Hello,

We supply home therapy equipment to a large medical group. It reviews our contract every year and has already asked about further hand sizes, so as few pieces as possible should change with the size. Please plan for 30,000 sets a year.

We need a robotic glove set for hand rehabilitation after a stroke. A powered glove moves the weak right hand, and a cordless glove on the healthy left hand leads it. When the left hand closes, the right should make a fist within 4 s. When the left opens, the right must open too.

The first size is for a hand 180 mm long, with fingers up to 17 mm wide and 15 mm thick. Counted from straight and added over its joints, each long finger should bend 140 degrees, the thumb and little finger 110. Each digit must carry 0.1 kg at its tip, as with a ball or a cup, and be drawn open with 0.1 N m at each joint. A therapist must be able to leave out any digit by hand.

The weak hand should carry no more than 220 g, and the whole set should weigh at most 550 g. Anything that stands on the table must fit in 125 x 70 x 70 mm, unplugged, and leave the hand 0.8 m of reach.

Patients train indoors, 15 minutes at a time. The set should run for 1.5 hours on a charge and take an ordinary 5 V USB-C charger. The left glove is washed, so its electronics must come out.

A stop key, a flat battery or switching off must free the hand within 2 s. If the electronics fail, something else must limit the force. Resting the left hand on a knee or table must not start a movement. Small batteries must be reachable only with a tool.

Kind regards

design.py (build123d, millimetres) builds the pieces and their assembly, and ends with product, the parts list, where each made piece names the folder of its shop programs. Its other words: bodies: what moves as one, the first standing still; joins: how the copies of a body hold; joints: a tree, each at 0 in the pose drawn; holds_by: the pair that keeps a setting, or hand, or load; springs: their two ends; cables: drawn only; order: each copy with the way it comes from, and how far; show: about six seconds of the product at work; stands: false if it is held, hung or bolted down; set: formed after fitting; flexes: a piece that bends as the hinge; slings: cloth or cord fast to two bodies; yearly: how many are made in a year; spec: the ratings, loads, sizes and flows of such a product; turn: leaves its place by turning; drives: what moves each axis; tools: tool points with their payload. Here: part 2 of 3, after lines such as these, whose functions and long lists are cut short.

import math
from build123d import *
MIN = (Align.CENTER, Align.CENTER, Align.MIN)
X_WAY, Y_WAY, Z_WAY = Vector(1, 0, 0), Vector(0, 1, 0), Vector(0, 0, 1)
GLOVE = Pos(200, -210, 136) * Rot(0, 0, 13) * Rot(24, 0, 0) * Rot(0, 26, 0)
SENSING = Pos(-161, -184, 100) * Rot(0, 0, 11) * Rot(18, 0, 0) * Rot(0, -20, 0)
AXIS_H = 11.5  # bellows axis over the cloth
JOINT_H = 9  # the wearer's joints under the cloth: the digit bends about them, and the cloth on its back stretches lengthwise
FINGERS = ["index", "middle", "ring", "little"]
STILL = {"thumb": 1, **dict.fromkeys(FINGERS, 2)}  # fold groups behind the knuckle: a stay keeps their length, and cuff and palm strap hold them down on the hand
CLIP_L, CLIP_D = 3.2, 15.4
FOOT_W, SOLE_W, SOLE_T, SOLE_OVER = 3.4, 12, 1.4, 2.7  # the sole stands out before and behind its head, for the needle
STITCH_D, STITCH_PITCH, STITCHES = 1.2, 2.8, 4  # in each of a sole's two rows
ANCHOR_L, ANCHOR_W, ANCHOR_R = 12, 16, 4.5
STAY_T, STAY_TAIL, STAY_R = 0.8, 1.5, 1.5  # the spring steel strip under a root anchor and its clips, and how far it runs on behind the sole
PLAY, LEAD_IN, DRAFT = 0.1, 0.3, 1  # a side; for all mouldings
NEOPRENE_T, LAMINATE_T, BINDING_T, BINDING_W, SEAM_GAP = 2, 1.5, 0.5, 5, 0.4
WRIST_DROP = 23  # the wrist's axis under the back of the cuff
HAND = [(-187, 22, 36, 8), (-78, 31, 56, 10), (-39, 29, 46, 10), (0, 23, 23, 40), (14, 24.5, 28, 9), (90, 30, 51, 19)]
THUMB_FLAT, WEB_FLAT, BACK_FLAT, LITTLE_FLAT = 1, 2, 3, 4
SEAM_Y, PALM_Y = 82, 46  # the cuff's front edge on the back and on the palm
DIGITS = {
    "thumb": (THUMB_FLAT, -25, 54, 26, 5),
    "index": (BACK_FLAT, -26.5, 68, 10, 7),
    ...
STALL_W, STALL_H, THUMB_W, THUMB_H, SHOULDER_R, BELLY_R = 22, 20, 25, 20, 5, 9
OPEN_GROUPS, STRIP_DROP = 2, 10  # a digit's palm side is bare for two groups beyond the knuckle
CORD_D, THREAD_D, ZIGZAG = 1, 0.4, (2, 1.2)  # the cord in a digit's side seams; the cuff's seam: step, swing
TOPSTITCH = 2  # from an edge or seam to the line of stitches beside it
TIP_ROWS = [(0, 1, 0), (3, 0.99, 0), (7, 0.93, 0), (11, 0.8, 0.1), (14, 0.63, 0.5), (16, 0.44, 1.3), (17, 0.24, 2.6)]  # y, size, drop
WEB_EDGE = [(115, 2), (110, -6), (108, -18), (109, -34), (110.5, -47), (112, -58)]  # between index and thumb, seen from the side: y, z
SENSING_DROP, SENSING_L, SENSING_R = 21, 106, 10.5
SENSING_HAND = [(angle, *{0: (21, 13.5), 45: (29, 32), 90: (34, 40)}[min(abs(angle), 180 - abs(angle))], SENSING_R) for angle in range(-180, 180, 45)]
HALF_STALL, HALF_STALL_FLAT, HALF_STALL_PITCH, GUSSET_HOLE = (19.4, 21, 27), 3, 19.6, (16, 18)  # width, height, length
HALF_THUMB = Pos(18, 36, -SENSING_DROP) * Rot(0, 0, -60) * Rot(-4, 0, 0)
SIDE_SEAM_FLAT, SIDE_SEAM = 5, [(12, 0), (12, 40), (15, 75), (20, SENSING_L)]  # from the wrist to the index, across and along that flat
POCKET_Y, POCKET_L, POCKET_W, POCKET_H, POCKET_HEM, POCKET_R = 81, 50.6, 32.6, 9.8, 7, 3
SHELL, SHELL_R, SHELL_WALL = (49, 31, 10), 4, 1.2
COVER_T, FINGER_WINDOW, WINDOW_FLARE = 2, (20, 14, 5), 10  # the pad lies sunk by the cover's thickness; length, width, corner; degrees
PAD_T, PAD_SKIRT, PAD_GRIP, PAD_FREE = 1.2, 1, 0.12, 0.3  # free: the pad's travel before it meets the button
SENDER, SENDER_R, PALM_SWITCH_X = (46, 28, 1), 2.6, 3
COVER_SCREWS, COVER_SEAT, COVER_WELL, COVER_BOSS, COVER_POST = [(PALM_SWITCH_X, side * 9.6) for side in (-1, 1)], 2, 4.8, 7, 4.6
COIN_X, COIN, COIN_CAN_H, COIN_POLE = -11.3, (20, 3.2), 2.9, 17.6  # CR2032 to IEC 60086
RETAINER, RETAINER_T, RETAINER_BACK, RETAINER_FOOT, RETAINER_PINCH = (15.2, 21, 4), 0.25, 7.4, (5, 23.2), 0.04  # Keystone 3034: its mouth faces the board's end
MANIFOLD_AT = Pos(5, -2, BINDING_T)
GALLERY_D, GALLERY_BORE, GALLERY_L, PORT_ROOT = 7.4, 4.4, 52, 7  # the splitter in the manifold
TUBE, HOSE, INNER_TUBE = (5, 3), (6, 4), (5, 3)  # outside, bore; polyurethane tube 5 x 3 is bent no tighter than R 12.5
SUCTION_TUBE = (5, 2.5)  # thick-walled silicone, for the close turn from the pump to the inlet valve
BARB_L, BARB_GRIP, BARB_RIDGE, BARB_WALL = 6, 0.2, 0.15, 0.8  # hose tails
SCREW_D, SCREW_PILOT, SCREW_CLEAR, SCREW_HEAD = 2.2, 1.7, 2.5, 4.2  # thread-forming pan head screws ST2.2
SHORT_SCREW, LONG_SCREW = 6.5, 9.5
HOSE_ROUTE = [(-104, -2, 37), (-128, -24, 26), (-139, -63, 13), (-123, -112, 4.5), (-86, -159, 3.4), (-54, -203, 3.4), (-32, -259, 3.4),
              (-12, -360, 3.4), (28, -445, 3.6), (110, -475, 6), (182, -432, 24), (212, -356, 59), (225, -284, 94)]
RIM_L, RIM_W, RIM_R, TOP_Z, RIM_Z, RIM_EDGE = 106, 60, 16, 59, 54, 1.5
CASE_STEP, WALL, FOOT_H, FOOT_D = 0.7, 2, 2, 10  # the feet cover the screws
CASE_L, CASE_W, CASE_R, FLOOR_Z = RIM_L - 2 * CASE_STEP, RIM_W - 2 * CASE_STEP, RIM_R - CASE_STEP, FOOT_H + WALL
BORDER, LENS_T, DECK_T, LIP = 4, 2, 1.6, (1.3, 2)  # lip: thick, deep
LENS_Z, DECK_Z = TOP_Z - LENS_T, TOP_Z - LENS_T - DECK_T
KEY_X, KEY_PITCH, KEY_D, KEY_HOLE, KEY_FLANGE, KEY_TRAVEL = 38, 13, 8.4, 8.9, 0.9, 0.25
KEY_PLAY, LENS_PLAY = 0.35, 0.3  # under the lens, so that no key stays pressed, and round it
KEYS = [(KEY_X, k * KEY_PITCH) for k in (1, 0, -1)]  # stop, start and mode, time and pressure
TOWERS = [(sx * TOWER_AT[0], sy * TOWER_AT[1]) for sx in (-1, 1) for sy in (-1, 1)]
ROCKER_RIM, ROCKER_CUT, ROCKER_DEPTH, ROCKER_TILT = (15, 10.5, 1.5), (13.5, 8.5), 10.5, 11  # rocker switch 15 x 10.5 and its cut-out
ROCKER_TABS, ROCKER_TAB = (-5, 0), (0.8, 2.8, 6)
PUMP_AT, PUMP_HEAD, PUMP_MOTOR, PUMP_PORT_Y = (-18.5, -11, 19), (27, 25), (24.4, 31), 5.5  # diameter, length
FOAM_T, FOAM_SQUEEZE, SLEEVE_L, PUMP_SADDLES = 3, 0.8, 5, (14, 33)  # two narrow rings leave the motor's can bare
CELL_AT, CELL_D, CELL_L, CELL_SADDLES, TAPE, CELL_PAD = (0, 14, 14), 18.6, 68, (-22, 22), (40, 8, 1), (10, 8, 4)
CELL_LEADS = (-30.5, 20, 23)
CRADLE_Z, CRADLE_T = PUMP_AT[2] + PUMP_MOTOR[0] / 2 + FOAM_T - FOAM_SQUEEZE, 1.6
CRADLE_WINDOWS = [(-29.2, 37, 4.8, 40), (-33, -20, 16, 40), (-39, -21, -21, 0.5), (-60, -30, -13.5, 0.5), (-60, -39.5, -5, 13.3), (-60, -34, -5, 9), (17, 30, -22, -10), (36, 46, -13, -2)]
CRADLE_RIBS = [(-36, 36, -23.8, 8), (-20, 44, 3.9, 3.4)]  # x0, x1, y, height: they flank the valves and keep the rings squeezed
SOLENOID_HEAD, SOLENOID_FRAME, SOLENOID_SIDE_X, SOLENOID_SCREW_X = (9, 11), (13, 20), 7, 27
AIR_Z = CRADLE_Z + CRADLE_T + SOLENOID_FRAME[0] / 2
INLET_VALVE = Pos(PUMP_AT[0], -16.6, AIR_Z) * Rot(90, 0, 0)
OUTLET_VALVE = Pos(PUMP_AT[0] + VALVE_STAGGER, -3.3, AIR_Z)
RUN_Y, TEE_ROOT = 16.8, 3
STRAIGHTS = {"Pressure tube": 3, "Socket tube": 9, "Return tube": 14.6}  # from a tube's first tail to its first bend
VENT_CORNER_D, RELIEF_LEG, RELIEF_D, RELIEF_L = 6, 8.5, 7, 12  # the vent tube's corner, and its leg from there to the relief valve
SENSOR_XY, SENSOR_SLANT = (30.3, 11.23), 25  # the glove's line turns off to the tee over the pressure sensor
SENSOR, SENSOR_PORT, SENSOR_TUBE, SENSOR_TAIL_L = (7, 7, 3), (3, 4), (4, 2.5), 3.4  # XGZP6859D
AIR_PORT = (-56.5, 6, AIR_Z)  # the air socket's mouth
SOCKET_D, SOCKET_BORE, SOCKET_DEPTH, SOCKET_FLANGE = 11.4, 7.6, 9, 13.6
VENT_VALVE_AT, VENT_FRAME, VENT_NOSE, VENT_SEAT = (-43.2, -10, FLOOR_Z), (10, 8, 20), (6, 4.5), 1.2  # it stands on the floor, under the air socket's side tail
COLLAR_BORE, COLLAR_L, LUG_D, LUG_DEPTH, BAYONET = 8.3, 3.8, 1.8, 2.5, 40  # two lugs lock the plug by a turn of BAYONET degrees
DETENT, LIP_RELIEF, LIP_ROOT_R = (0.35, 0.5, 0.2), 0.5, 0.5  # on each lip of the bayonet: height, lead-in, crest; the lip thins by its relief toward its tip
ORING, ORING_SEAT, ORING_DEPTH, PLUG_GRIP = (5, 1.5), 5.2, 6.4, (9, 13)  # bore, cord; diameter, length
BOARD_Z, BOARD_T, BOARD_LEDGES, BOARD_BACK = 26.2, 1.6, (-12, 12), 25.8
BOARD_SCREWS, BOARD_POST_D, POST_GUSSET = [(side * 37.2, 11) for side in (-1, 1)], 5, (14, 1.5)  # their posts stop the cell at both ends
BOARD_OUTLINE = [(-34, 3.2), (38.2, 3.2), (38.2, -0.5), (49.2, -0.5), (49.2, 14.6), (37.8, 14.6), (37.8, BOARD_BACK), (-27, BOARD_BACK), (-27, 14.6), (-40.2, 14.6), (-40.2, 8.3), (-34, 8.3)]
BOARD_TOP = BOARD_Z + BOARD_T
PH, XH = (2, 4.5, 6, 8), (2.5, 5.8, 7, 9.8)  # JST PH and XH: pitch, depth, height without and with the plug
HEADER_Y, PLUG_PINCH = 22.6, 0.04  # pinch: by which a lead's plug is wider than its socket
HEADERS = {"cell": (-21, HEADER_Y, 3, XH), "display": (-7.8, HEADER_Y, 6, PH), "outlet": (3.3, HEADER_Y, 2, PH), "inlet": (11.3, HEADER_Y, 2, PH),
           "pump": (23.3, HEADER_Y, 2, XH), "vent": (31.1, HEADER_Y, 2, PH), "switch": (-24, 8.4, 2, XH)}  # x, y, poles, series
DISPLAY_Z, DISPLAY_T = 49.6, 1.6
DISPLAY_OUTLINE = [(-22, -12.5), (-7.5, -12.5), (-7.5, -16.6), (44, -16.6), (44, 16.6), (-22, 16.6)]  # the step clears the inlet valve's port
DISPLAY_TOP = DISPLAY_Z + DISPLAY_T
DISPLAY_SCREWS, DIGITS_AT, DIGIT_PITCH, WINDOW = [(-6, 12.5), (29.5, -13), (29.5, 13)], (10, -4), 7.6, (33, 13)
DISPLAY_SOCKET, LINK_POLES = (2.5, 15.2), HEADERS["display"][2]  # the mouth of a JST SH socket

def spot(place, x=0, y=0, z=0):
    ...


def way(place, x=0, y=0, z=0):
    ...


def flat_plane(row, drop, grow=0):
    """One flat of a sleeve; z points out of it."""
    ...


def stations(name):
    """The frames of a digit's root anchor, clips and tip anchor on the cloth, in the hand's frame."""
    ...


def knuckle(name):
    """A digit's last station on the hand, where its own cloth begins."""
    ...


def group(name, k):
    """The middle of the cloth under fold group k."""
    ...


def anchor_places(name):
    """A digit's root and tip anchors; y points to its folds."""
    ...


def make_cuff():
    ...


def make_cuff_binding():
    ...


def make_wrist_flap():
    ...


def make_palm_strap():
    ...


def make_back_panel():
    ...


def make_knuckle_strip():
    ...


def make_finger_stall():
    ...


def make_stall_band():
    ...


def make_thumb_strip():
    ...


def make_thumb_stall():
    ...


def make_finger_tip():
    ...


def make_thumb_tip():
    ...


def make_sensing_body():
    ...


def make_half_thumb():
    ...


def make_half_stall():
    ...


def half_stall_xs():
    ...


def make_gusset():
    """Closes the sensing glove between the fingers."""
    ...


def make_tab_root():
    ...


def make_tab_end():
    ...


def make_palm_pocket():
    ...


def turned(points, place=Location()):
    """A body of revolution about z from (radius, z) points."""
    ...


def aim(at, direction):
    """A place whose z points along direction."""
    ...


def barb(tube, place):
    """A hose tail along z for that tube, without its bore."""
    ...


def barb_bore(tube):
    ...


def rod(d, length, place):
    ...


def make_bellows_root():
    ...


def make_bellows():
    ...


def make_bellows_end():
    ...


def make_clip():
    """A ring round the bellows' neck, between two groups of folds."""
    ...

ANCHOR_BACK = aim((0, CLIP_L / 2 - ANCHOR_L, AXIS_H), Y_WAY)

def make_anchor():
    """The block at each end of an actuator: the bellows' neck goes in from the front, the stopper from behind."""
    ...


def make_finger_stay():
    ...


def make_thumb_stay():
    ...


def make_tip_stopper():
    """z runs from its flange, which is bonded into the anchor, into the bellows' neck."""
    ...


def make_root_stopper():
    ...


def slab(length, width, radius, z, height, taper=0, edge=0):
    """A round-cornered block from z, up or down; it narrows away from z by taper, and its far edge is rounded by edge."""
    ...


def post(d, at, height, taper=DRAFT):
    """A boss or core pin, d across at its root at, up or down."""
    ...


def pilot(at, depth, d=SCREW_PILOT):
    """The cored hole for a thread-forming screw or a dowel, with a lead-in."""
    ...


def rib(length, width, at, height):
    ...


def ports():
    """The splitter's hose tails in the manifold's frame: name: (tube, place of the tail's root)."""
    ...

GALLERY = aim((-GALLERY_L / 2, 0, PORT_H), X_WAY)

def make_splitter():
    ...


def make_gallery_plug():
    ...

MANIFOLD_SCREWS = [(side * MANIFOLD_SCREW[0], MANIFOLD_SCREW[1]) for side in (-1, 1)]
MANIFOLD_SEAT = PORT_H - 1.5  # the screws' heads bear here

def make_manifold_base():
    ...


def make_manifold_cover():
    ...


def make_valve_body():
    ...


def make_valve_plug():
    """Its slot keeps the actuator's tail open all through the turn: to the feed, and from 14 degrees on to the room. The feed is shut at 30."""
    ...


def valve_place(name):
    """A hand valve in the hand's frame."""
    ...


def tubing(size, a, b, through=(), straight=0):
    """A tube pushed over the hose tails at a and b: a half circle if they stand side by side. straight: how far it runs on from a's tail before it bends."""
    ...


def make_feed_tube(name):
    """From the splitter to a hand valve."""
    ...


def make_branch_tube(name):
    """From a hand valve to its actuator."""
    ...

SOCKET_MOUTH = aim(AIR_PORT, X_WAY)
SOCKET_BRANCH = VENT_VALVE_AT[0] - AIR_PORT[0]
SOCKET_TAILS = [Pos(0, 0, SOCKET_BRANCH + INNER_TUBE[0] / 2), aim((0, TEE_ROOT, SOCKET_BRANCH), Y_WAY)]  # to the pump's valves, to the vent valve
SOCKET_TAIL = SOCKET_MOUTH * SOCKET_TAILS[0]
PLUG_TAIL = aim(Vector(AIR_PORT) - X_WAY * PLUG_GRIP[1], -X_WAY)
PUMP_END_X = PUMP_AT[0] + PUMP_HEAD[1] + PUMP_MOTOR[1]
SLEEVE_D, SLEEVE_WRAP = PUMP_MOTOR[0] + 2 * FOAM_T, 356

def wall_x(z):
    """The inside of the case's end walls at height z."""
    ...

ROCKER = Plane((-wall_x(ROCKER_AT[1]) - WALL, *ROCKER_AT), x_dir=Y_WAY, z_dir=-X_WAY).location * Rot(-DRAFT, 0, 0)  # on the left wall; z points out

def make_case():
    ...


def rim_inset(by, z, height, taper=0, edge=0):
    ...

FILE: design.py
def make_rim():
    lip = CASE_STEP + WALL + 0.15
    with BuildPart() as rim:
        add(rim_inset(0, RIM_Z, TOP_Z - RIM_Z, DRAFT, RIM_EDGE))
        add(rim_inset(lip, RIM_Z, -LIP[1], 3))
        add(rim_inset(BORDER - LENS_PLAY, TOP_Z, -LENS_T), mode=Mode.SUBTRACT)
        add(rim_inset(lip + LIP[0] - 0.1, RIM_Z - LIP[1], DECK_Z - RIM_Z + LIP[1], 2, 0.5), mode=Mode.SUBTRACT)
        add([post(4.8, (x, y, DECK_Z), CRADLE_Z + CRADLE_T - DECK_Z, 0.6) for x, y in TOWERS] + [post(4.6, (x, y, DECK_Z), DISPLAY_TOP - DECK_Z) for x, y in DISPLAY_SCREWS])
        add([pilot((x, y, CRADLE_Z + CRADLE_T), LONG_SCREW - 1) for x, y in TOWERS], mode=Mode.SUBTRACT)
        add([pilot((x, y, DISPLAY_TOP), LENS_Z - DISPLAY_TOP) for x, y in DISPLAY_SCREWS], mode=Mode.SUBTRACT)
        add([rod(KEY_D + 2.4, DECK_T, Pos(x, y, DECK_Z)) for x, y in KEYS] + [Pos(DIGITS_AT) * slab(*WINDOW, 1, DECK_Z, DECK_T)], mode=Mode.SUBTRACT)
    return rim.part


def make_lens():
    with BuildPart() as lens:
        with BuildSketch():
            RectangleRounded(RIM_L - 2 * BORDER, RIM_W - 2 * BORDER, RIM_R - BORDER)
            with Locations(*KEYS):
                Circle(KEY_HOLE / 2, mode=Mode.SUBTRACT)
        extrude(amount=LENS_T)
    return lens.part


def make_key():
    """It stands on its switch's button, flush with the lens; z = 0 is the underside of the lens, which keeps it in by its flange."""
    r, button, top, under = KEY_D / 2, DISPLAY_TOP + KEY_SWITCH[3] - LENS_Z, -KEY_PLAY, -KEY_PLAY - 1
    with BuildPart() as key:
        add(turned([(0, button), (0.9, button), (1, 0.4), (r - 1.3, 0.4), (r - 1.2, under), (r + KEY_FLANGE, under), (r + KEY_FLANGE, top), (r, top),
                    (r - 0.05, LENS_T - 0.3), (r - 0.4, LENS_T), (r - 1.2, LENS_T), (r - 1.8, LENS_T - 0.3), (0, LENS_T - 0.3)]))
    return key.part


def make_cradle():
    """Presses the pump into its saddles and carries both solenoid valves."""
    inset = RIM_L / 2 - wall_x(CRADLE_Z) + 0.4
    with BuildPart() as cradle:
        add(rim_inset(inset, CRADLE_Z, CRADLE_T))
        with BuildSketch(Plane.XY.offset(CRADLE_Z)):
            for x0, x1, y0, y1 in CRADLE_WINDOWS:
                with Locations(((x0 + x1) / 2, (y0 + y1) / 2)):
                    RectangleRounded(x1 - x0, y1 - y0, 2)
            with Locations(*TOWERS, *[(p.X, p.Y) for p in solenoid_screws()]):
                Circle(SCREW_CLEAR / 2)
        extrude(amount=CRADLE_T, mode=Mode.SUBTRACT)
        add([rib(x1 - x0, 1.1, ((x0 + x1) / 2, y, CRADLE_Z + CRADLE_T), height) for x0, x1, y, height in CRADLE_RIBS])
    return cradle.part


def solenoid_screws():
    return [Vector(spot(valve, SOLENOID_SCREW_X).X, valve.position.Y, CRADLE_Z) for valve in (INLET_VALVE, OUTLET_VALVE)]


SOCKET_FLANGE_Z = -AIR_PORT[0] - wall_x(AIR_Z) + 0.15


def bayonet_slots(reach=SOCKET_D):
    """The L-shaped slots in the socket's collar, toward +x and -x. Each leaves a lip that springs aside for the lug and keeps it behind a detent."""
    r, half = (SOCKET_D + COLLAR_BORE) / 4, LUG_D / 2 + PLAY
    entry = r * math.sin(math.radians(BAYONET / 2))
    outer, inner = entry + half + 0.4, entry - half - 0.3
    lip, (high, lead, crest) = LUG_DEPTH - half, DETENT
    detent = [(run - inner, lip + rise) for run, rise in ((0, 0), (lead, high), (lead + crest, high), (lead + crest + high, 0))]
    with BuildPart() as slot:
        with BuildSketch(Plane.YZ) as outline:
            Polygon((-outer, -1), (outer, -1), (outer, 0), (-inner, LIP_RELIEF), *detent, (outer, lip), (outer, LUG_DEPTH + half), (-outer, LUG_DEPTH + half), align=None)
            fillet(outline.vertices().sort_by_distance((outer, lip))[0], LIP_ROOT_R)
        extrude(amount=reach)
    return [slot.part, Rot(0, 0, 180) * slot.part]


def socket_bore():
    bore, collar, throat = SOCKET_BORE / 2, COLLAR_BORE / 2, barb_bore(HOSE) / 2
    return turned([(0, 0), (collar + LEAD_IN, 0), (collar + 0.04, LEAD_IN), (collar, COLLAR_L), (bore + 0.02, COLLAR_L + 0.9), (bore - 0.02, SOCKET_DEPTH),
                   (throat + 0.1, SOCKET_DEPTH), (throat, SOCKET_BRANCH + 1), (0, SOCKET_BRANCH + 1)])


def socket_passages():
    """The bores of its two hose tails."""
    end = SOCKET_TAILS[0].position.Z + BARB_L
    return [post(barb_bore(INNER_TUBE), (0, 0, end), -end, -DRAFT * 0.6), rod(barb_bore(INNER_TUBE), TEE_ROOT + BARB_L, SOCKET_TAILS[1] * Pos(0, 0, -TEE_ROOT))]


def make_air_socket():
    """Bonded into the left wall from inside; z runs inward from its mouth."""
    r, flange, end = SOCKET_D / 2, SOCKET_FLANGE_Z, SOCKET_DEPTH + 1.5
    stem, top = TEE_ROOT - 0.2, SOCKET_TAILS[0].position.Z
    with BuildPart() as socket:
        add(turned([(0, 0), (r - 0.3, 0), (r - 0.07, 0.3), (r, flange), (SOCKET_FLANGE / 2, flange), (SOCKET_FLANGE / 2, flange + 1.4), (r - 0.3, flange + 1.45), (r - 0.4, end - 0.1),
                    (stem, end), (stem, top), (0, top)]))
        add([rod(INNER_TUBE[0] - 0.4, TEE_ROOT, SOCKET_TAILS[1] * Pos(0, 0, -TEE_ROOT)), *[barb(INNER_TUBE, tail) for tail in SOCKET_TAILS]])
        add([socket_bore(), *bayonet_slots(), *socket_passages()], mode=Mode.SUBTRACT)
    return socket.part


def plug_bore():
    """It widens from the hose tail to the nose, for its core pin."""
    tail, length = -PLUG_GRIP[1] - BARB_L, PLUG_GRIP[1] + BARB_L + SOCKET_DEPTH
    return post(barb_bore(HOSE), (0, 0, tail), length, -DRAFT * 0.6)


def make_hose_plug():
    """z runs from its shoulder into the air socket; the lugs lie along y."""
    neck, nose, seat, groove = COLLAR_BORE / 2 - 0.12, SOCKET_BORE / 2 - 0.14, ORING_SEAT / 2, ORING[1] * 2 / 3
    grip, length = PLUG_GRIP[0] / 2, PLUG_GRIP[1]
    ribs = [(grip - 0.12 * k - dip, -2.4 * k - dz) for k in range(1, 5) for dip, dz in ((0, 0), (0.6, 0.4), (0.6, 1), (0.12, 1.4))]
    with BuildPart() as plug:
        add(turned([(0, SOCKET_DEPTH - 0.4), (nose - 0.4, SOCKET_DEPTH - 0.4), (nose, SOCKET_DEPTH - 0.8), (nose, ORING_DEPTH + groove + 0.03), (seat, ORING_DEPTH + groove), (seat, ORING_DEPTH - groove),
                    (nose, ORING_DEPTH - groove - 0.03), (nose, COLLAR_L + 0.3), (neck, COLLAR_L - 0.3), (neck, 0.03), (grip, 0), *ribs, (grip - 0.8, 0.1 - length), (0, -length)]))
        add([barb(HOSE, aim((0, 0, 0.05 - length), -Z_WAY)), rod(LUG_D, SOCKET_D - 0.4, aim((0, 0.2 - SOCKET_D / 2, LUG_DEPTH), Y_WAY))])
        add(plug_bore(), mode=Mode.SUBTRACT)
    return plug.part


def make_oring():
    with BuildPart() as ring:
        Torus(sum(ORING) / 2, ORING[1] / 2)
    return ring.part


PUMP_TAILS = [aim((0, side * PUMP_PORT_Y, 0), -X_WAY) for side in (-1, 1)]  # inlet, outlet
PUMP_TAGS = [(PUMP_END_X - PUMP_AT[0] + 3, 0, side * 8) for side in (1, -1)]  # plus, minus


def make_pump():
    """370-size rolling diaphragm pump; x runs from the face with the ports to the motor's end."""
    along = aim((0, 0, 0), X_WAY)
    with BuildPart() as pump:
        add([rod(*PUMP_HEAD, along), rod(*PUMP_MOTOR, along * Pos(0, 0, PUMP_HEAD[1]))])
        chamfer(pump.edges().filter_by(GeomType.CIRCLE).sort_by(Axis.X)[::3], 0.8)
        add(rod(6.4, 1.6, along * Pos(0, 0, PUMP_HEAD[1] + PUMP_MOTOR[1])))
        add([barb(INNER_TUBE, tail) for tail in PUMP_TAILS])
        add([rod(barb_bore(INNER_TUBE), BARB_L + 4, tail * Pos(0, 0, -4)) for tail in PUMP_TAILS], mode=Mode.SUBTRACT)
        with Locations(*PUMP_TAGS):
            Box(3, 2, 0.4, align=(Align.MAX, Align.CENTER, Align.CENTER))
    return pump.part


def make_pump_sleeve():
    with BuildPart() as sleeve:
        with BuildSketch():
            with Locations((0, PUMP_MOTOR[0] / 2)):
                Rectangle(SLEEVE_L, FOAM_T, align=Align.MIN)
        revolve(axis=Axis.X, revolution_arc=SLEEVE_WRAP)
    return sleeve.part


SOLENOID_L = SOLENOID_HEAD[1] + SOLENOID_FRAME[1]
COMMON, SHUT_AT_REST, OPEN_AT_REST = aim((0, 0, 0), -X_WAY), aim((SOLENOID_SIDE_X, SOLENOID_HEAD[0] / 2, 0), Y_WAY), aim((SOLENOID_L, 0, 0), X_WAY)
SOLENOID_LEADS = [(SOLENOID_L, 3.4, 5), (SOLENOID_L, 5, 3.4)]
SOLENOID_HOLES = [(Vector(SOLENOID_SCREW_X, 0, 0) - w * SOLENOID_FRAME[0] / 2, w) for w in (Y_WAY, Z_WAY)]  # M2, 3.5 deep


def make_solenoid():
    """Three-port valve, without current: the common port is joined to the one at the coil's end."""
    with BuildPart() as valve:
        add(rod(*SOLENOID_HEAD, aim((0, 0, 0), X_WAY)))
        with Locations((SOLENOID_HEAD[1], 0, 0)):
            Box(SOLENOID_FRAME[1], SOLENOID_FRAME[0], SOLENOID_FRAME[0], align=(Align.MIN, Align.CENTER, Align.CENTER))
        add(rod(INNER_TUBE[0], SOLENOID_HEAD[0] / 2, SHUT_AT_REST * Pos(0, 0, -SOLENOID_HEAD[0] / 2)))
        add([barb(INNER_TUBE, tail) for tail in (COMMON, SHUT_AT_REST, OPEN_AT_REST)])
        add(rod(barb_bore(INNER_TUBE), SOLENOID_L + 2 * BARB_L, OPEN_AT_REST * Pos(0, 0, -SOLENOID_L - BARB_L)), mode=Mode.SUBTRACT)
        add(rod(barb_bore(INNER_TUBE), BARB_L + 2, SHUT_AT_REST * Pos(0, 0, -2)), mode=Mode.SUBTRACT)
        add([rod(2, 3.5, aim(at, w)) for at, w in SOLENOID_HOLES], mode=Mode.SUBTRACT)
    return valve.part


VENT_TAIL = Pos(0, 0, VENT_FRAME[2] + VENT_NOSE[1])
VENT_LEADS = [(VENT_FRAME[0] / 2 - 1, side, VENT_FRAME[2]) for side in (1, -1)]


def make_vent_valve():
    """Two-port valve, without current: its hose tail is open to the room, through the hole in its nose."""
    seat = VENT_FRAME[2] + VENT_NOSE[1] / 3
    with BuildPart() as valve:
        Box(*VENT_FRAME, align=MIN)
        add([rod(*VENT_NOSE, Pos(0, 0, VENT_FRAME[2])), barb(INNER_TUBE, VENT_TAIL)])
        add([rod(VENT_SEAT, VENT_NOSE[1] + BARB_L, Pos(0, 0, seat)), rod(2, VENT_NOSE[0], aim((0, -VENT_NOSE[0] / 2, seat), Y_WAY))], mode=Mode.SUBTRACT)
    return valve.part


TEE = Pos(spot(OUTLET_VALVE, SOLENOID_SIDE_X).X, RUN_Y, AIR_Z)
TEE_TAILS = [aim(w * TEE_ROOT, w) for w in (-X_WAY, -Y_WAY, X_WAY)]
SENSOR_TEE = Pos(*SENSOR_XY, AIR_Z) * Rot(0, 0, -SENSOR_SLANT)
SENSOR_AT = (*SENSOR_XY, BOARD_TOP)
VENT_CORNER = Pos(*VENT_VALVE_AT[:2], AIR_Z)
# The vent tube's legs, as (way, length): to the air socket, to the vent valve, to the relief valve
VENT_LEGS = [(Y_WAY, AIR_PORT[1] - TEE_ROOT - VENT_VALVE_AT[1]), (-Z_WAY, AIR_Z - VENT_VALVE_AT[2] - VENT_TAIL.position.Z), (X_WAY, RELIEF_LEG)]
RELIEF = VENT_CORNER * aim(X_WAY * RELIEF_LEG, X_WAY)


def fitting(tails, root):
    """Hose tails that meet in the origin."""
    with BuildPart() as body:
        Sphere(INNER_TUBE[0] / 2 + 0.2)
        add([piece for tail in tails for piece in (rod(INNER_TUBE[0], root, tail * Pos(0, 0, -root)), barb(INNER_TUBE, tail))])
    return body.part


def bores(tails, root):
    return [rod(barb_bore(INNER_TUBE), root + BARB_L + 0.5, tail * Pos(0, 0, -root - 0.5)) for tail in tails]


def make_tee():
    with BuildPart() as tee:
        add(fitting(TEE_TAILS, TEE_ROOT))
        add(bores(TEE_TAILS, TEE_ROOT), mode=Mode.SUBTRACT)
    return tee.part


def make_sensor_tee():
    run, down = TEE_TAILS[::2], aim((0, 0, 0), -Z_WAY)
    with BuildPart() as tee:
        add([fitting(run, TEE_ROOT), rod(SENSOR_TUBE[0], TEE_ROOT, down), rod(SENSOR_PORT[0], TEE_ROOT + SENSOR_TAIL_L, down)])
        add(bores(run, TEE_ROOT) + [rod(1.2, TEE_ROOT + SENSOR_TAIL_L, down)], mode=Mode.SUBTRACT)
    return tee.part


def make_sensor_tube():
    length = AIR_Z - TEE_ROOT - BOARD_TOP - SENSOR[2]
    with BuildPart() as tube:
        Cylinder(SENSOR_TUBE[0] / 2, length, align=MIN)
        Cylinder(SENSOR_TUBE[1] / 2, length, align=MIN, mode=Mode.SUBTRACT)
    return tube.part


def make_pressure_sensor():
    with BuildPart() as sensor:
        Box(*SENSOR, align=MIN)
        with GridLocations(2.54, 0, 3, 1):
            Box(0.6, SENSOR[1] + 3, 0.3, align=MIN)
        add(rod(*SENSOR_PORT, Pos(0, 0, SENSOR[2])))
        add(rod(1, SENSOR_PORT[1], Pos(0, 0, SENSOR[2])), mode=Mode.SUBTRACT)
    return sensor.part


def make_relief_valve():
    """It ends a branch of the glove's line, and z runs from the root of its one hose tail. Its poppet is shut;
    at 110 kPa it lifts, and the air leaves through the spring's room and the hole in the far end into the case."""
    poppet, room, outlet = RELIEF_L / 4, RELIEF_D / 2 - 1, RELIEF_L - 1
    with BuildPart() as valve:
        add([rod(RELIEF_D, RELIEF_L, Location()), barb(INNER_TUBE, Rot(180, 0, 0))])
        add(rod(barb_bore(INNER_TUBE), BARB_L + poppet - 1, Pos(0, 0, -BARB_L)), mode=Mode.SUBTRACT)
        add(turned([(0, poppet), (room, poppet), (room, outlet), (1, outlet), (1, RELIEF_L), (0, RELIEF_L)]), mode=Mode.SUBTRACT)
    return valve.part


def vent_tube_bores():
    """They narrow from the mouths to the corner, for their core pins; the side outlet's runs on past the other two."""
    return [aim(w * length, -w) * Rot(0, 0, 180) * post(INNER_TUBE[1], (0, 0, 0), length + w.X * INNER_TUBE[1] / 2, DRAFT * 0.6) for w, length in VENT_LEGS]


def make_vent_tube():
    """A moulded elbow from the air socket's side tail down to the vent valve, with a side outlet for the relief valve; the origin is its corner."""
    with BuildPart() as tube:
        Sphere(VENT_CORNER_D / 2)
        add([aim(w * length, -w) * post(INNER_TUBE[0], (0, 0, 0), length, -DRAFT) for w, length in VENT_LEGS])
        add(vent_tube_bores(), mode=Mode.SUBTRACT)
    return tube.part


def make_silencer():
    with BuildPart() as cap:
        Cylinder(3, 11, align=MIN)
        Cylinder(INNER_TUBE[1] / 2, 9, align=MIN, mode=Mode.SUBTRACT)
    return cap.part


# The glove's line is open all along: air socket, tee (the outlet valve's port that is shut at rest), sensor tee, the inlet valve's port that is open at rest.
# The vent valve and the relief valve branch off it at the air socket, and each lets out into the room.
INNER_TUBES = {
    "Suction tube": (Pos(PUMP_AT) * PUMP_TAILS[0], INLET_VALVE * COMMON),
    "Pressure tube": (OUTLET_VALVE * COMMON, Pos(PUMP_AT) * PUMP_TAILS[1]),
    "Tee tube": (OUTLET_VALVE * SHUT_AT_REST, TEE * TEE_TAILS[1]),
    "Socket tube": (SOCKET_TAIL, TEE * TEE_TAILS[0]),
    "Bend tube": (TEE * TEE_TAILS[2], SENSOR_TEE * TEE_TAILS[0]),
    "Return tube": (INLET_VALVE * OPEN_AT_REST, SENSOR_TEE * TEE_TAILS[2]),
}


def make_inner_tube(name):
    return tubing(SUCTION_TUBE if name == "Suction tube" else INNER_TUBE, *INNER_TUBES[name], straight=STRAIGHTS.get(name, 0))


HOSE_TAIL = GLOVE * MANIFOLD_AT * ports()["hose"][1]


def make_hose():
    return tubing(HOSE, PLUG_TAIL, HOSE_TAIL, [spot(PLUG_TAIL, z=BARB_L + 8), *HOSE_ROUTE, spot(HOSE_TAIL, z=BARB_L + 16)])


def make_cell():
    """An 18650 cell in a shrink sleeve; its leads leave over the protection board."""
    with BuildPart() as cell:
        Cylinder(CELL_D / 2, CELL_L, rotation=(0, 90, 0))
        fillet(cell.edges().filter_by(GeomType.CIRCLE), 0.8)
        with Locations(Vector(CELL_LEADS) - Vector(CELL_AT)):
            Box(6, 4, 5, align=(Align.CENTER, Align.CENTER, Align.MAX))
    return cell.part


def make_cell_tape():
    with BuildPart() as tape:
        add(slab(*TAPE[:2], 1, 0, TAPE[2]))
    return tape.part


def make_cell_pad():
    """The main board presses it on to the cell."""
    with BuildPart() as pad:
        add(slab(*CELL_PAD[:2], 1, 0, CELL_PAD[2]))
    return pad.part


def make_foot():
    with BuildPart() as foot:
        add(turned([(0, 0), (FOOT_D / 2, 0), (FOOT_D / 2 - 0.8, -FOOT_H), (0, -FOOT_H)]))
    return foot.part


def make_screw(length):
    """Thread-forming pan head screw with a cross recess."""
    with BuildPart() as screw:
        add(turned([(0, -length), (0.2, -length), (SCREW_D / 2, 1.8 - length), (SCREW_D / 2, 0), (SCREW_HEAD / 2, 0), (SCREW_HEAD / 2, 1.1), (1.4, 1.8), (0, 1.8)]))
        with Locations(*[Pos(0, 0, 1.8) * Rot(0, 0, turn) for turn in (0, 90)]):
            Box(2, 0.5, 2, mode=Mode.SUBTRACT)
    return screw.part


def make_valve_screw():
    with BuildPart() as screw:
        add(turned([(0, -4), (0.75, -4), (1, -3.75), (1, 0), (2, 0), (2, 0.7), (1.2, 1.6), (0, 1.6)]))
        with Locations(*[Pos(0, 0, 1.6) * Rot(0, 0, turn) for turn in (0, 90)]):
            Box(1.8, 0.5, 1.8, mode=Mode.SUBTRACT)
    return screw.part


def make_main_board():
    with BuildPart() as board:
        with BuildSketch() as outline:
            Polygon(*BOARD_OUTLINE, align=None)
            fillet(outline.vertices(), 1)
            with Locations(*BOARD_SCREWS):
                Circle(SCREW_CLEAR / 2, mode=Mode.SUBTRACT)
        extrude(amount=BOARD_T)
    return board.part


def make_display_board():
    with BuildPart() as board:
        with BuildSketch() as outline:
            Polygon(*DISPLAY_OUTLINE, align=None)
            fillet(outline.vertices(), 2)
            with Locations(*DISPLAY_SCREWS):
                Circle(SCREW_CLEAR / 2, mode=Mode.SUBTRACT)
        extrude(amount=DISPLAY_T)
    return board.part


def make_lead_plug(poles, series, pinch=PLUG_PINCH):
    """JST housing, in its header's frame: the row of pins lies along x."""
    pitch, depth, _, height = series
    with BuildPart() as plug:
        with Locations((0, -0.55, 1.5)):
            Box(pitch * (poles + 0.45) + pinch, depth - 1 + pinch, height - 1.5, align=MIN)
        with Locations((0, depth / 2 - 0.8, 2.5)):
            Box(1.2, 0.5, height - 2.5, align=MIN)  # the key
        with Locations((0, -0.55, height - 1)):
            Box(pitch * (poles + 0.9), depth, 1, align=MIN)
    return plug.part


def make_header(poles, series):
    """JST top-entry header."""
    pitch, depth, height, _ = series
    with BuildPart() as header:
        with Locations((0, -0.55, 0)):
            Box(pitch * (poles + 0.95), depth, height, align=MIN)
        add(make_lead_plug(poles, series, 0), mode=Mode.SUBTRACT)
    return header.part


def make_display_plug(pinch=PLUG_PINCH):
    """JST SH housing; y runs out of its socket's mouth."""
    with BuildPart() as plug:
        with Locations((0, -0.5, 1.5)):
            Box(LINK_POLES + 1 + pinch, 5, 2 + pinch)
    return plug.part


def make_display_socket():
    with BuildPart() as socket:
        Box(LINK_POLES + 2, 4.25, 2.9, align=(Align.CENTER, Align.MAX, Align.MIN))
        add(make_display_plug(0), mode=Mode.SUBTRACT)
    return socket.part


ROCKER_PIVOT = Pos(0, 0, ROCKER_RIM[2] / 2)


def make_power_switch():
    """The rocker switch's housing, which snaps into the wall; z = 0 is the wall's outside."""
    length, width = ROCKER_CUT
    with BuildPart() as housing:
        add(slab(*ROCKER_RIM[:2], 1, 0, ROCKER_RIM[2], edge=0.5))
        Box(length - 0.3, width - 0.3, ROCKER_DEPTH, align=(Align.CENTER, Align.CENTER, Align.MAX))
        with BuildSketch(Plane.XZ):
            Polygon((length / 2 - 0.2, 0.2 - WALL), (length / 2 + 0.5, -WALL - 0.4), (length / 2 - 0.2, -7), align=None)
            mirror(about=Plane.YZ)
        extrude(amount=width / 4, both=True)
        with Locations((0, 0, -4)):
            Box(length - 2.3, width - 1.7, 10, align=MIN, mode=Mode.SUBTRACT)
        with Locations(ROCKER_PIVOT):
            Cylinder(0.65, width - 0.8, rotation=(90, 0, 0), mode=Mode.SUBTRACT)
        with Locations(*[(x, 0, -ROCKER_DEPTH) for x in ROCKER_TABS]):
            Box(*ROCKER_TAB, align=(Align.CENTER, Align.CENTER, Align.MAX))
    return housing.part

def make_power_rocker():
    """About its pivot."""
    r, top = ROCKER_CUT[0] / 2 - 1.3, ROCKER_RIM[2] / 2 + 0.3
    tip = top + r * math.tan(math.radians(ROCKER_TILT))
    with BuildPart() as rocker:
        with BuildSketch(Plane.XZ):
            Circle(r)
            Polygon((0, top), (-r, tip), (-r, -2), (r, -2), (r, tip), align=None, mode=Mode.INTERSECT)
        extrude(amount=ROCKER_CUT[1] / 2 - 1, both=True)
        Cylinder(0.6, ROCKER_CUT[1] - 0.9, rotation=(90, 0, 0))
    return rocker.part


# Tactile switch: (body, button, height of the body, height over all, span of the legs, pitch of the legs).
KEY_SWITCH = (6, 3.5, 3.5, 4.3, 9, 4.5)


def make_switch_body(size):
    side, button, height, _, span, pitch = size
    with BuildPart() as body:
        Box(side, side, height, align=MIN)
        with Locations((0, 0, height - 1.3)):
            Cylinder(button / 2 + 0.1, 1.3, align=MIN, mode=Mode.SUBTRACT)
        with Locations((0, -pitch / 2, 0), (0, pitch / 2, 0)):
            Box(span, 0.7, 0.3, align=MIN)
    return body.part


def make_switch_button(size):
    _, button, height, top, _, _ = size
    with BuildPart() as plunger:
        with Locations((0, 0, height - 0.8)):
            Cylinder(button / 2, top - height + 0.8, align=MIN)
    return plunger.part


PALM = flat_plane(SENSING_HAND[0], SENSING_DROP).location * Pos(0, POCKET_Y, 0)  # z points out of the palm, -x to the thumb
SENDER_TOP, PAD_TOP = SHELL_WALL + SENDER[2], SHELL[2] - COVER_T


def shell_inset(by, depth, top=SHELL[2]):
    """From the shell's rim, or from top, down."""
    return slab(SHELL[0] - 2 * by, SHELL[1] - 2 * by, SHELL_R - by, top, -depth, DRAFT)


def shell_underside():
    """The wells for the cover's screws."""
    return [hole for x, y in COVER_SCREWS for hole in (post(COVER_WELL, (x, y, 0), COVER_SEAT), rod(SCREW_CLEAR, SHELL_WALL, Pos(x, y, COVER_SEAT)))]


def make_switch_shell():
    """Slides into the palm pocket."""
    with BuildPart() as shell:
        add(shell_inset(0, SHELL[2]))
        add(shell_inset(SHELL_WALL, SHELL[2] - SHELL_WALL), mode=Mode.SUBTRACT)
        add([post(COVER_BOSS, (x, y, SHELL_WALL), COVER_SEAT) for x, y in COVER_SCREWS])
        add(shell_underside(), mode=Mode.SUBTRACT)
    return shell.part


def finger_window():
    return Pos(PALM_SWITCH_X, 0) * slab(*FINGER_WINDOW, SHELL[2], -COVER_T, WINDOW_FLARE)


def make_switch_cover():
    """Screwed down, so that the coin cell is reached only with a tool. A fingertip goes 3.7 deep into its window, cloth and all,
    and the switch trips at 2.55; a knee of R 50 goes 0.5 deep."""
    foot = COVER_SEAT + SHELL_WALL
    with BuildPart() as cover:
        add(shell_inset(SHELL_WALL + PLAY, COVER_T))
        add([post(COVER_POST, (x, y, PAD_TOP), foot - PAD_TOP) for x, y in COVER_SCREWS])
        add([finger_window(), *[pilot((x, y, foot), SHORT_SCREW - SHELL_WALL + 0.5) for x, y in COVER_SCREWS]], mode=Mode.SUBTRACT)
    return cover.part


def make_switch_pad():
    """A rubber cap under the cover: it keeps sweat out, and its skirt holds the board down."""
    under, inset = SENDER_TOP + KEY_SWITCH[3] + PAD_FREE, 2 * (SHELL_WALL + PAD_SKIRT)
    with BuildPart() as pad:
        add(shell_inset(SHELL_WALL - PAD_GRIP, PAD_TOP - SENDER_TOP, PAD_TOP))
        add(slab(SHELL[0] - inset, SHELL[1] - inset, SHELL_R - inset / 2, SENDER_TOP, under - SENDER_TOP, DRAFT), mode=Mode.SUBTRACT)
        add([rod(COVER_POST, PAD_T, Pos(x, y, under)) for x, y in COVER_SCREWS], mode=Mode.SUBTRACT)
    return pad.part


def make_sender_board():
    with BuildPart() as board:
        with BuildSketch():
            RectangleRounded(*SENDER[:2], SENDER_R)
            with Locations(*[(x, 1.5 * y) for x, y in COVER_SCREWS]):
                SlotCenterToCenter(COVER_SCREWS[1][1], COVER_BOSS + 4 * PLAY, rotation=90, mode=Mode.SUBTRACT)
        extrude(amount=SENDER[2])
    return board.part


def make_coin_cell():
    """It lies on its minus pole."""
    (d, height), pole = COIN, COIN[1] - COIN_CAN_H
    with BuildPart() as cell:
        add(turned([(0, 0), (COIN_POLE / 2, 0), (COIN_POLE / 2, pole), (d / 2, pole), (d / 2, height), (0, height)]))
        fillet(cell.edges().filter_by(GeomType.CIRCLE).group_by(SortBy.RADIUS)[-1], 0.4)
    return cell.part


def make_coin_retainer():
    """A bridge of spring strip about the cell's middle; the cell slides in from -x, up to the two stops."""
    (length, width, height), t = RETAINER, RETAINER_T
    with BuildPart() as retainer:
        Box(*RETAINER_FOOT, t, align=MIN)
        with Locations((RETAINER_BACK - length / 2, 0, 0)):
            Box(length, width, height, align=MIN)
            Box(length, width - 2 * t, height - t, align=MIN, mode=Mode.SUBTRACT)
        with Locations(*[(RETAINER_BACK - t / 2, side * (width / 2 - 1.6), 1) for side in (-1, 1)]):
            Box(t, 3.2, height - 1, align=MIN)
        with Locations(*[(0, side * width / 5, COIN[1] - RETAINER_PINCH) for side in (-1, 1)]):
            Box(4, 3, height - COIN[1], align=MIN)  # the sprung contacts
    return retainer.part


# ---------------------------------------------------------------- the copies
GROUPS = [(name, k) for name in DIGITS for k in range(DIGITS[name][4])]
CLIPS = [(name, k) for name, k in GROUPS if k]
HINGES = [(name, k) for name, k in GROUPS if k >= STILL[name]]
MID_GROUPS = [(name, k) for name, k in HINGES if k + 1 < DIGITS[name][4]]
ANCHORS = [(name, k) for name in DIGITS for k in (0, DIGITS[name][4])]
STRIPS = [(name, k) for name, k in HINGES if name != "thumb" and k < STILL[name] + OPEN_GROUPS]
BANDS = [(name, STILL[name] + OPEN_GROUPS) for name in FINGERS]
STALLS = [(name, k) for name, k in HINGES if name != "thumb" and k > STILL[name] + OPEN_GROUPS]
THUMB_STRIPS = [(name, k) for name, k in HINGES if name == "thumb" and k < STILL[name] + OPEN_GROUPS]
THUMB_STALLS = [(name, k) for name, k in HINGES if name == "thumb" and k >= STILL[name] + OPEN_GROUPS]
MANIFOLD, UPSIDE_DOWN = GLOVE * MANIFOLD_AT, Rot(180, 0, 0)
HALF_STALLS_AT = SENSING * Pos(0, SENSING_L + LAMINATE_T, -SENSING_DROP)
PALM_SWITCH_AT = SENSING * PALM * Pos(PALM_SWITCH_X, 0, SENDER_TOP) * Rot(0, 0, 90)
COIN_AT = SENSING * PALM * Pos(COIN_X, 0, SENDER_TOP)
VALVE_HEADERS, POWER_HEADERS = ("outlet", "inlet", "vent"), ("pump", "switch")


def header_at(name):
    return Pos(*HEADERS[name][:2], BOARD_TOP)


def folds_at(name, k):
    return GLOVE * group(name, k) * Pos(0, 0, AXIS_H)


# The thumb has one fold group behind its knuckle, so its bellows begins as it ends
BELLOWS_ENDS = [folds_at(name, DIGITS[name][4] - 1) for name in DIGITS] + [folds_at("thumb", 0) * Rot(0, 0, 180)]

if __name__ == "__main__":
    bellows_root, bellows, bellows_end, clip, anchor = make_bellows_root(), make_bellows(), make_bellows_end(), make_clip(), make_anchor()
    root_stopper, tip_stopper, sleeve, cell_pad = make_root_stopper(), make_tip_stopper(), make_pump_sleeve(), make_cell_pad()
    strip, stall, thumb_stall, finger_tip, half_stall = make_knuckle_strip(), make_finger_stall(), make_thumb_stall(), make_finger_tip(), make_half_stall()
    stall_band, thumb_strip, finger_stay = make_stall_band(), make_thumb_strip(), make_finger_stay()
    valve_body, valve_plug, solenoid, key, foot = make_valve_body(), make_valve_plug(), make_solenoid(), make_key(), make_foot()
    short_screw, long_screw, valve_screw = make_screw(SHORT_SCREW), make_screw(LONG_SCREW), make_valve_screw()
    key_switch, key_button = make_switch_body(KEY_SWITCH), make_switch_button(KEY_SWITCH)
    valve_header, valve_lead_plug, power_header, power_plug = make_header(2, PH), make_lead_plug(2, PH), make_header(2, XH), make_lead_plug(2, XH)
    assembly = Compound(children=[
        make_case(),  # Case-1
        make_rim(),  # Rim-1
        Pos(0, 0, LENS_Z) * make_lens(),  # Lens-1
        *[Pos(x, y, LENS_Z) * key for x, y in KEYS],  # Key
        *[Pos(x, y, FOOT_H) * foot for x, y in TOWERS],  # Foot
        *[Pos(x, y, CRADLE_Z - WALL) * UPSIDE_DOWN * long_screw for x, y in TOWERS],  # Case screw
        make_cradle(),  # Cradle-1
        Pos(PUMP_AT) * make_pump(),  # Pump-1
        *[Pos(x - SLEEVE_L / 2, *PUMP_AT[1:]) * sleeve for x in PUMP_SADDLES],  # Pump sleeve
        *[place * solenoid for place in (INLET_VALVE, OUTLET_VALVE)],  # Solenoid valve
        *[Pos(at) * UPSIDE_DOWN * valve_screw for at in solenoid_screws()],  # Valve screw
        TEE * make_tee(),  # Tee-1
        RELIEF * make_relief_valve(),  # Relief valve-1
        OUTLET_VALVE * OPEN_AT_REST * make_silencer(),  # Silencer-1
        make_inner_tube("Suction tube"),  # Suction tube-1
        make_inner_tube("Pressure tube"),  # Pressure tube-1
        make_inner_tube("Tee tube"),  # Tee tube-1
        make_inner_tube("Socket tube"),  # Socket tube-1
        make_inner_tube("Bend tube"),  # Bend tube-1
        make_inner_tube("Return tube"),  # Return tube-1
        VENT_CORNER * make_vent_tube(),  # Vent tube-1
        Pos(VENT_VALVE_AT) * make_vent_valve(),  # Vent valve-1
        SENSOR_TEE * make_sensor_tee(),  # Sensor tee-1
        Pos(SENSOR_AT) * Pos(0, 0, SENSOR[2]) * make_sensor_tube(),  # Sensor tube-1
        Pos(SENSOR_AT) * make_pressure_sensor(),  # Pressure sensor-1
        SOCKET_MOUTH * make_air_socket(),  # Air socket-1
        Pos(CELL_AT) * make_cell(),  # Cell-1
        Pos(*CELL_AT[:2], FLOOR_Z) * make_cell_tape(),  # Cell tape-1
        *[Pos(x, CELL_AT[1], BOARD_Z - CELL_PAD[2]) * cell_pad for x in CELL_SADDLES],  # Cell pad
        ROCKER * make_power_switch(),  # Power switch-1
        ROCKER * ROCKER_PIVOT * Rot(0, -ROCKER_TILT, 0) * make_power_rocker(),  # Power switch rocker-1
        Pos(0, 0, BOARD_Z) * make_main_board(),  # Main board-1
        *[Pos(x, y, BOARD_TOP) * short_screw for x, y in BOARD_SCREWS],  # Board screw
        *[header_at(name) * valve_header for name in VALVE_HEADERS],  # Drive header
        *[header_at(name) * valve_lead_plug for name in VALVE_HEADERS],  # Drive plug
        *[header_at(name) * power_header for name in POWER_HEADERS],  # Power header
        *[header_at(name) * power_plug for name in POWER_HEADERS],  # Power plug
        header_at("cell") * make_header(3, XH),  # Cell header-1
        header_at("cell") * make_lead_plug(3, XH),  # Cell plug-1
        header_at("display") * make_header(LINK_POLES, PH),  # Link header-1
        header_at("display") * make_lead_plug(LINK_POLES, PH),  # Link plug-1
        Pos(0, 0, DISPLAY_Z) * make_display_board(),  # Display board-1
        *[Pos(x, y, DISPLAY_Z) * UPSIDE_DOWN * short_screw for x, y in DISPLAY_SCREWS],  # Display screw
        Pos(*DISPLAY_SOCKET, DISPLAY_TOP) * make_display_socket(),  # Display socket-1
        Pos(*DISPLAY_SOCKET, DISPLAY_TOP) * make_display_plug(),  # Display plug-1
        *[Pos(x, y, DISPLAY_TOP) * key_switch for x, y in KEYS],  # Key switch
        *[Pos(x, y, DISPLAY_TOP) * key_button for x, y in KEYS],  # Key switch button
        SOCKET_MOUTH * Rot(0, 0, BAYONET / 2 - 90) * make_hose_plug(),  # Hose plug-1
        SOCKET_MOUTH * Pos(0, 0, ORING_DEPTH) * make_oring(),  # O-ring-1
        make_hose(),  # Hose-1
        GLOVE * make_cuff(),  # Cuff-1
        GLOVE * make_cuff_binding(),  # Cuff binding-1
        GLOVE * make_wrist_flap(),  # Wrist flap-1
        GLOVE * make_back_panel(),  # Back panel-1
        GLOVE * make_palm_strap(),  # Palm strap-1
        *[GLOVE * group(*at) * strip for at in STRIPS],  # Knuckle strip
        *[GLOVE * group(*at) * stall_band for at in BANDS],  # Stall band
        *[GLOVE * group(*at) * stall for at in STALLS],  # Finger stall
        *[GLOVE * group(*at) * thumb_strip for at in THUMB_STRIPS],  # Thumb strip
        *[GLOVE * group(*at) * thumb_stall for at in THUMB_STALLS],  # Thumb stall
        *[GLOVE * stations(name)[-1] * finger_tip for name in FINGERS],  # Finger tip
        GLOVE * stations("thumb")[-1] * make_thumb_tip(),  # Thumb tip-1
        *[GLOVE * stations(name)[0] * Pos(0, 0, -STAY_T) * finger_stay for name in FINGERS],  # Finger stay
        GLOVE * stations("thumb")[0] * Pos(0, 0, -STAY_T) * make_thumb_stay(),  # Thumb stay-1
        *[folds_at(name, 0) * bellows_root for name in FINGERS],  # Bellows root
        *[folds_at(*at) * bellows for at in MID_GROUPS],  # Bellows
        *[place * bellows_end for place in BELLOWS_ENDS],  # Bellows end
        *[GLOVE * stations(name)[k] * clip for name, k in CLIPS],  # Clip
        *[GLOVE * place * anchor for name in DIGITS for place in anchor_places(name)],  # Anchor
        *[GLOVE * anchor_places(name)[0] * ANCHOR_BACK * root_stopper for name in DIGITS],  # Root stopper
        *[GLOVE * anchor_places(name)[1] * ANCHOR_BACK * tip_stopper for name in DIGITS],  # Tip stopper
        MANIFOLD * make_manifold_base(),  # Manifold base-1
        MANIFOLD * make_manifold_cover(),  # Manifold cover-1
        *[MANIFOLD * Pos(x, y, MANIFOLD_SEAT) * UPSIDE_DOWN * short_screw for x, y in MANIFOLD_SCREWS],  # Manifold screw
        MANIFOLD * make_splitter(),  # Splitter-1
        MANIFOLD * GALLERY * Pos(0, 0, GALLERY_L) * make_gallery_plug(),  # Gallery plug-1
        *[GLOVE * valve_place(name) * valve_body for name in DIGITS],  # Hand valve
        *[GLOVE * valve_place(name) * valve_plug for name in DIGITS],  # Hand valve lever
        GLOVE * make_feed_tube("thumb"),  # Thumb feed tube-1
        GLOVE * make_feed_tube("index"),  # Index feed tube-1
        GLOVE * make_feed_tube("middle"),  # Middle feed tube-1
        GLOVE * make_feed_tube("ring"),  # Ring feed tube-1
        GLOVE * make_feed_tube("little"),  # Little feed tube-1
        GLOVE * make_branch_tube("thumb"),  # Thumb branch tube-1
        GLOVE * make_branch_tube("index"),  # Index branch tube-1
        GLOVE * make_branch_tube("middle"),  # Middle branch tube-1
        GLOVE * make_branch_tube("ring"),  # Ring branch tube-1
        GLOVE * make_branch_tube("little"),  # Little branch tube-1
        SENSING * make_sensing_body(),  # Sensing glove-1
        SENSING * HALF_THUMB * make_half_thumb(),  # Half thumb-1
        HALF_STALLS_AT * Rot(90, 0, 0) * make_gusset(),  # Gusset-1
        *[HALF_STALLS_AT * Pos(x, 0, 0) * half_stall for x in half_stall_xs()],  # Half stall
        SENSING * make_tab_root(),  # Tab root-1
        SENSING * make_tab_end(),  # Tab end-1
        SENSING * PALM * make_palm_pocket(),  # Palm pocket-1
        SENSING * PALM * make_switch_shell(),  # Switch shell-1
        SENSING * PALM * make_switch_pad(),  # Switch pad-1
        SENSING * PALM * make_switch_cover(),  # Switch cover-1
        *[SENSING * PALM * Pos(x, y, COVER_SEAT) * UPSIDE_DOWN * short_screw for x, y in COVER_SCREWS],  # Cover screw
        COIN_AT * make_coin_retainer(),  # Coin retainer-1
        COIN_AT * make_coin_cell(),  # Coin cell-1
        SENSING * PALM * Pos(0, 0, SHELL_WALL) * make_sender_board(),  # Sender board-1
        PALM_SWITCH_AT * key_switch,  # Palm switch-1
        PALM_SWITCH_AT * key_button,  # Palm switch button-1
    ])


# ---------------------------------------------------------------- the product
def xyz(v):
    return [round(c, 3) for c in v]


def copy(piece, among, item):
    return f"{piece}-{list(among).index(item) + 1}"


def copies(piece, count):
    return [f"{piece}-{k + 1}" for k in range(count)]


def holder(name, k):
    """What holds a digit's bellows at station k."""
    return copy("Clip", CLIPS, (name, k)) if (name, k) in CLIPS else copy("Anchor", ANCHORS, (name, k))


def folds(name, k):
    """The length of a digit's bellows that has fold group k."""
    if k < STILL[name]:
        return f"Bellows end-{len(BELLOWS_ENDS)}" if name == "thumb" else copy("Bellows root", FINGERS, name)
    return copy("Bellows", MID_GROUPS, (name, k)) if (name, k) in MID_GROUPS else copy("Bellows end", DIGITS, name)


def cloth_under(name, k):
    """The cloth under a digit's fold group k, or beyond its last one."""
    for piece, among in (("Knuckle strip", STRIPS), ("Stall band", BANDS), ("Finger stall", STALLS), ("Thumb strip", THUMB_STRIPS), ("Thumb stall", THUMB_STALLS)):
        if (name, k) in among:
            return copy(piece, among, (name, k))
    if k >= STILL[name]:
        return "Thumb tip-1" if name == "thumb" else copy("Finger tip", FINGERS, name)
    return "Cuff-1" if name == "thumb" or k == 0 else "Back panel-1"


def stay_of(name):
    return "Thumb stay-1" if name == "thumb" else copy("Finger stay", FINGERS, name)


def sewn_to(name, k):
    """What lies under the sole at station k."""
    return dict.fromkeys(stay_of(name) if at < STILL[name] else cloth_under(name, at) for at in (k - 1, k))


def link(name, k):
    """The body that fold group k moves, and the hinge that it works."""
    return f"{name} {k - STILL[name] + 1}" if k >= STILL[name] else "set"


def made(material, finish):
    return {"material": material, "finish": finish}


def bought(name, material, finish, grams=None, **more):
    return {"bought": name, "material": material, "finish": finish, **({"grams": grams} if grams else {}), **more}


def put(what, direction, travel=25):
    return {"put": [what] if isinstance(what, str) else what, "from": xyz(direction), "travel": travel}


def first(what):
    return {"put": [what]}


def threaded(what):
    return {"put": [what], "in_place": "threaded"}


def sewing_steps(name):
    """A digit's cloth, with its stay, clips and anchors."""
    groups = DIGITS[name][4]
    steps = [put(cloth_under(name, k), way(GLOVE * group(name, min(k, groups - 1)), y=1), 40) for k in range(STILL[name], groups + 1)]
    return steps + [put(stay_of(name), way(GLOVE * knuckle(name), z=1))] + [put(holder(name, k), way(GLOVE * station, z=1)) for k, station in enumerate(stations(name))]


def actuator_steps(name):
    """The soft bellows is worked into its anchors and clips, and shut at both ends."""
    steps = [threaded(length) for length in dict.fromkeys(folds(name, k) for k in range(DIGITS[name][4]))]
    return steps + [put(copy(f"{end} stopper", DIGITS, name), way(GLOVE * place, y=-1), 12) for end, place in zip(("Root", "Tip"), anchor_places(name))]


def valve_steps(name):
    return [put([copy("Hand valve", DIGITS, name), copy("Hand valve lever", DIGITS, name)], way(GLOVE * valve_place(name), y=1), 8), threaded(f"{name.title()} branch tube-1")]


def wire(d, colour, *points):
    return {"d": d, "finish": f"{colour} plastic", "through": [["set", xyz(at), xyz(Vector(heading).normalized())] for at, heading in points]}


def strand(d, finish, points):
    """A cord or a line of stitches through (body, point)s."""
    ats = [at for _, at in points]
    return {"d": d, "finish": finish, "through": [[body, xyz(at), xyz((ats[min(k + 1, len(ats) - 1)] - ats[max(k - 1, 0)]).normalized())] for k, (body, at) in enumerate(points)]}


def digit_width(name):
    return THUMB_W if name == "thumb" else STALL_W


def side_cord(name, side):
    """A polyester cord from root anchor to tip anchor, caught in the stitches of both and of the stay: it takes the bellows' thrust off the cloth.
    Beyond the knuckle it drops into the side seam, level with the wearer's joints; a fist draws the stall some 4 mm further on to the finger by it."""
    frames, still = stations(name), STILL[name]
    under = Vector(side * STITCH_PITCH * (STITCHES - 1) / 2, 0, -STAY_T - NEOPRENE_T - CORD_D / 2)
    seam = Vector(side * (digit_width(name) / 2 - LAMINATE_T - CORD_D / 2), 0, -JOINT_H)
    run = [(link(name, k - 1), spot(GLOVE * at, *(under + (seam - under) * min(max(k - still, 0) / OPEN_GROUPS, 1)))) for k, at in enumerate(frames)]
    root = spot(GLOVE * frames[0], under.X, (CLIP_L - SOLE_OVER) / 2 - ANCHOR_L, under.Z)
    tip = spot(GLOVE * frames[-1], under.X, ANCHOR_L - (CLIP_L - SOLE_OVER) / 2, -LAMINATE_T - CORD_D)
    return strand(CORD_D, BLUE_CLOTH["finish"], [("set", root), *run, (run[-1][0], tip)])


def digit_seam(name):
    """The topstitching up one side of a digit, round its tip and down the other side."""
    half, out, frames = digit_width(name) / 2, THREAD_D / 2, stations(name)
    side = [(link(name, k - 1), at, half + out, 0, -SHOULDER_R) for k, at in enumerate(frames) if k >= STILL[name]]
    side += [(side[-1][0], frames[-1], half * size + out, y + out, -drop - SHOULDER_R * size) for y, size, drop in TIP_ROWS[2:]]
    return strand(THREAD_D, BLUE_THREAD, [(body, spot(GLOVE * at, hand * x, y, z)) for hand in (1, -1) for body, at, x, y, z in side[::hand]])


def web_seam():
    """The topstitching along the edge between index and thumb."""
    flat = flat_plane(HAND[THUMB_FLAT], WRIST_DROP, THREAD_D / 2)
    return strand(THREAD_D, BLUE_THREAD, [("set", spot(GLOVE, *Axis((0, y - TOPSTITCH, z), X_WAY).intersect(flat))) for y, z in WEB_EDGE[1:-1]])


def sensing_seams():
    """The sensing glove's side seam, and the hems of its finger stalls on the back of the hand."""
    flat = SENSING * flat_plane(SENSING_HAND[SIDE_SEAM_FLAT], SENSING_DROP, THREAD_D / 2).location
    width, height, length = HALF_STALL
    r = width / 2 - HALF_STALL_FLAT / 2
    hem = [Vector(math.copysign(HALF_STALL_FLAT / 2, angle), length - TOPSTITCH, height / 2 - r) + way(Rot(0, angle, 0), z=1) * (r + THREAD_D / 2) for angle in range(-70, 71, 20)]
    lines = [[spot(flat, x, y) for x, y in SIDE_SEAM], *[[spot(HALF_STALLS_AT * Pos(x, 0, 0), *at) for at in hem] for x in half_stall_xs()]]
    return [strand(THREAD_D, BLACK_THREAD, [("set", at) for at in line]) for line in lines]


def zigzag(flat, x0, x1):
    """The thread over the seam of cuff and back panel, across one flat."""
    plane, (step, swing) = flat_plane(HAND[flat], WRIST_DROP, THREAD_D / 2), ZIGZAG
    place, y = GLOVE * plane.location, SEAM_Y / plane.y_dir.Y
    return {"d": THREAD_D, "finish": BLUE_CLOTH["finish"], "through": [["set", xyz(spot(place, x, y + swing * (-1) ** k)), xyz(way(place, x=1))] for k, x in enumerate(range(x0, x1, step))]}


def pole(name, k):
    x, _, poles, series = HEADERS[name]
    return x + (k - (poles - 1) / 2) * series[0]


def plug_top(name, k):
    return (pole(name, k), HEADERS[name][1], BOARD_TOP + HEADERS[name][3][3]), -Z_WAY
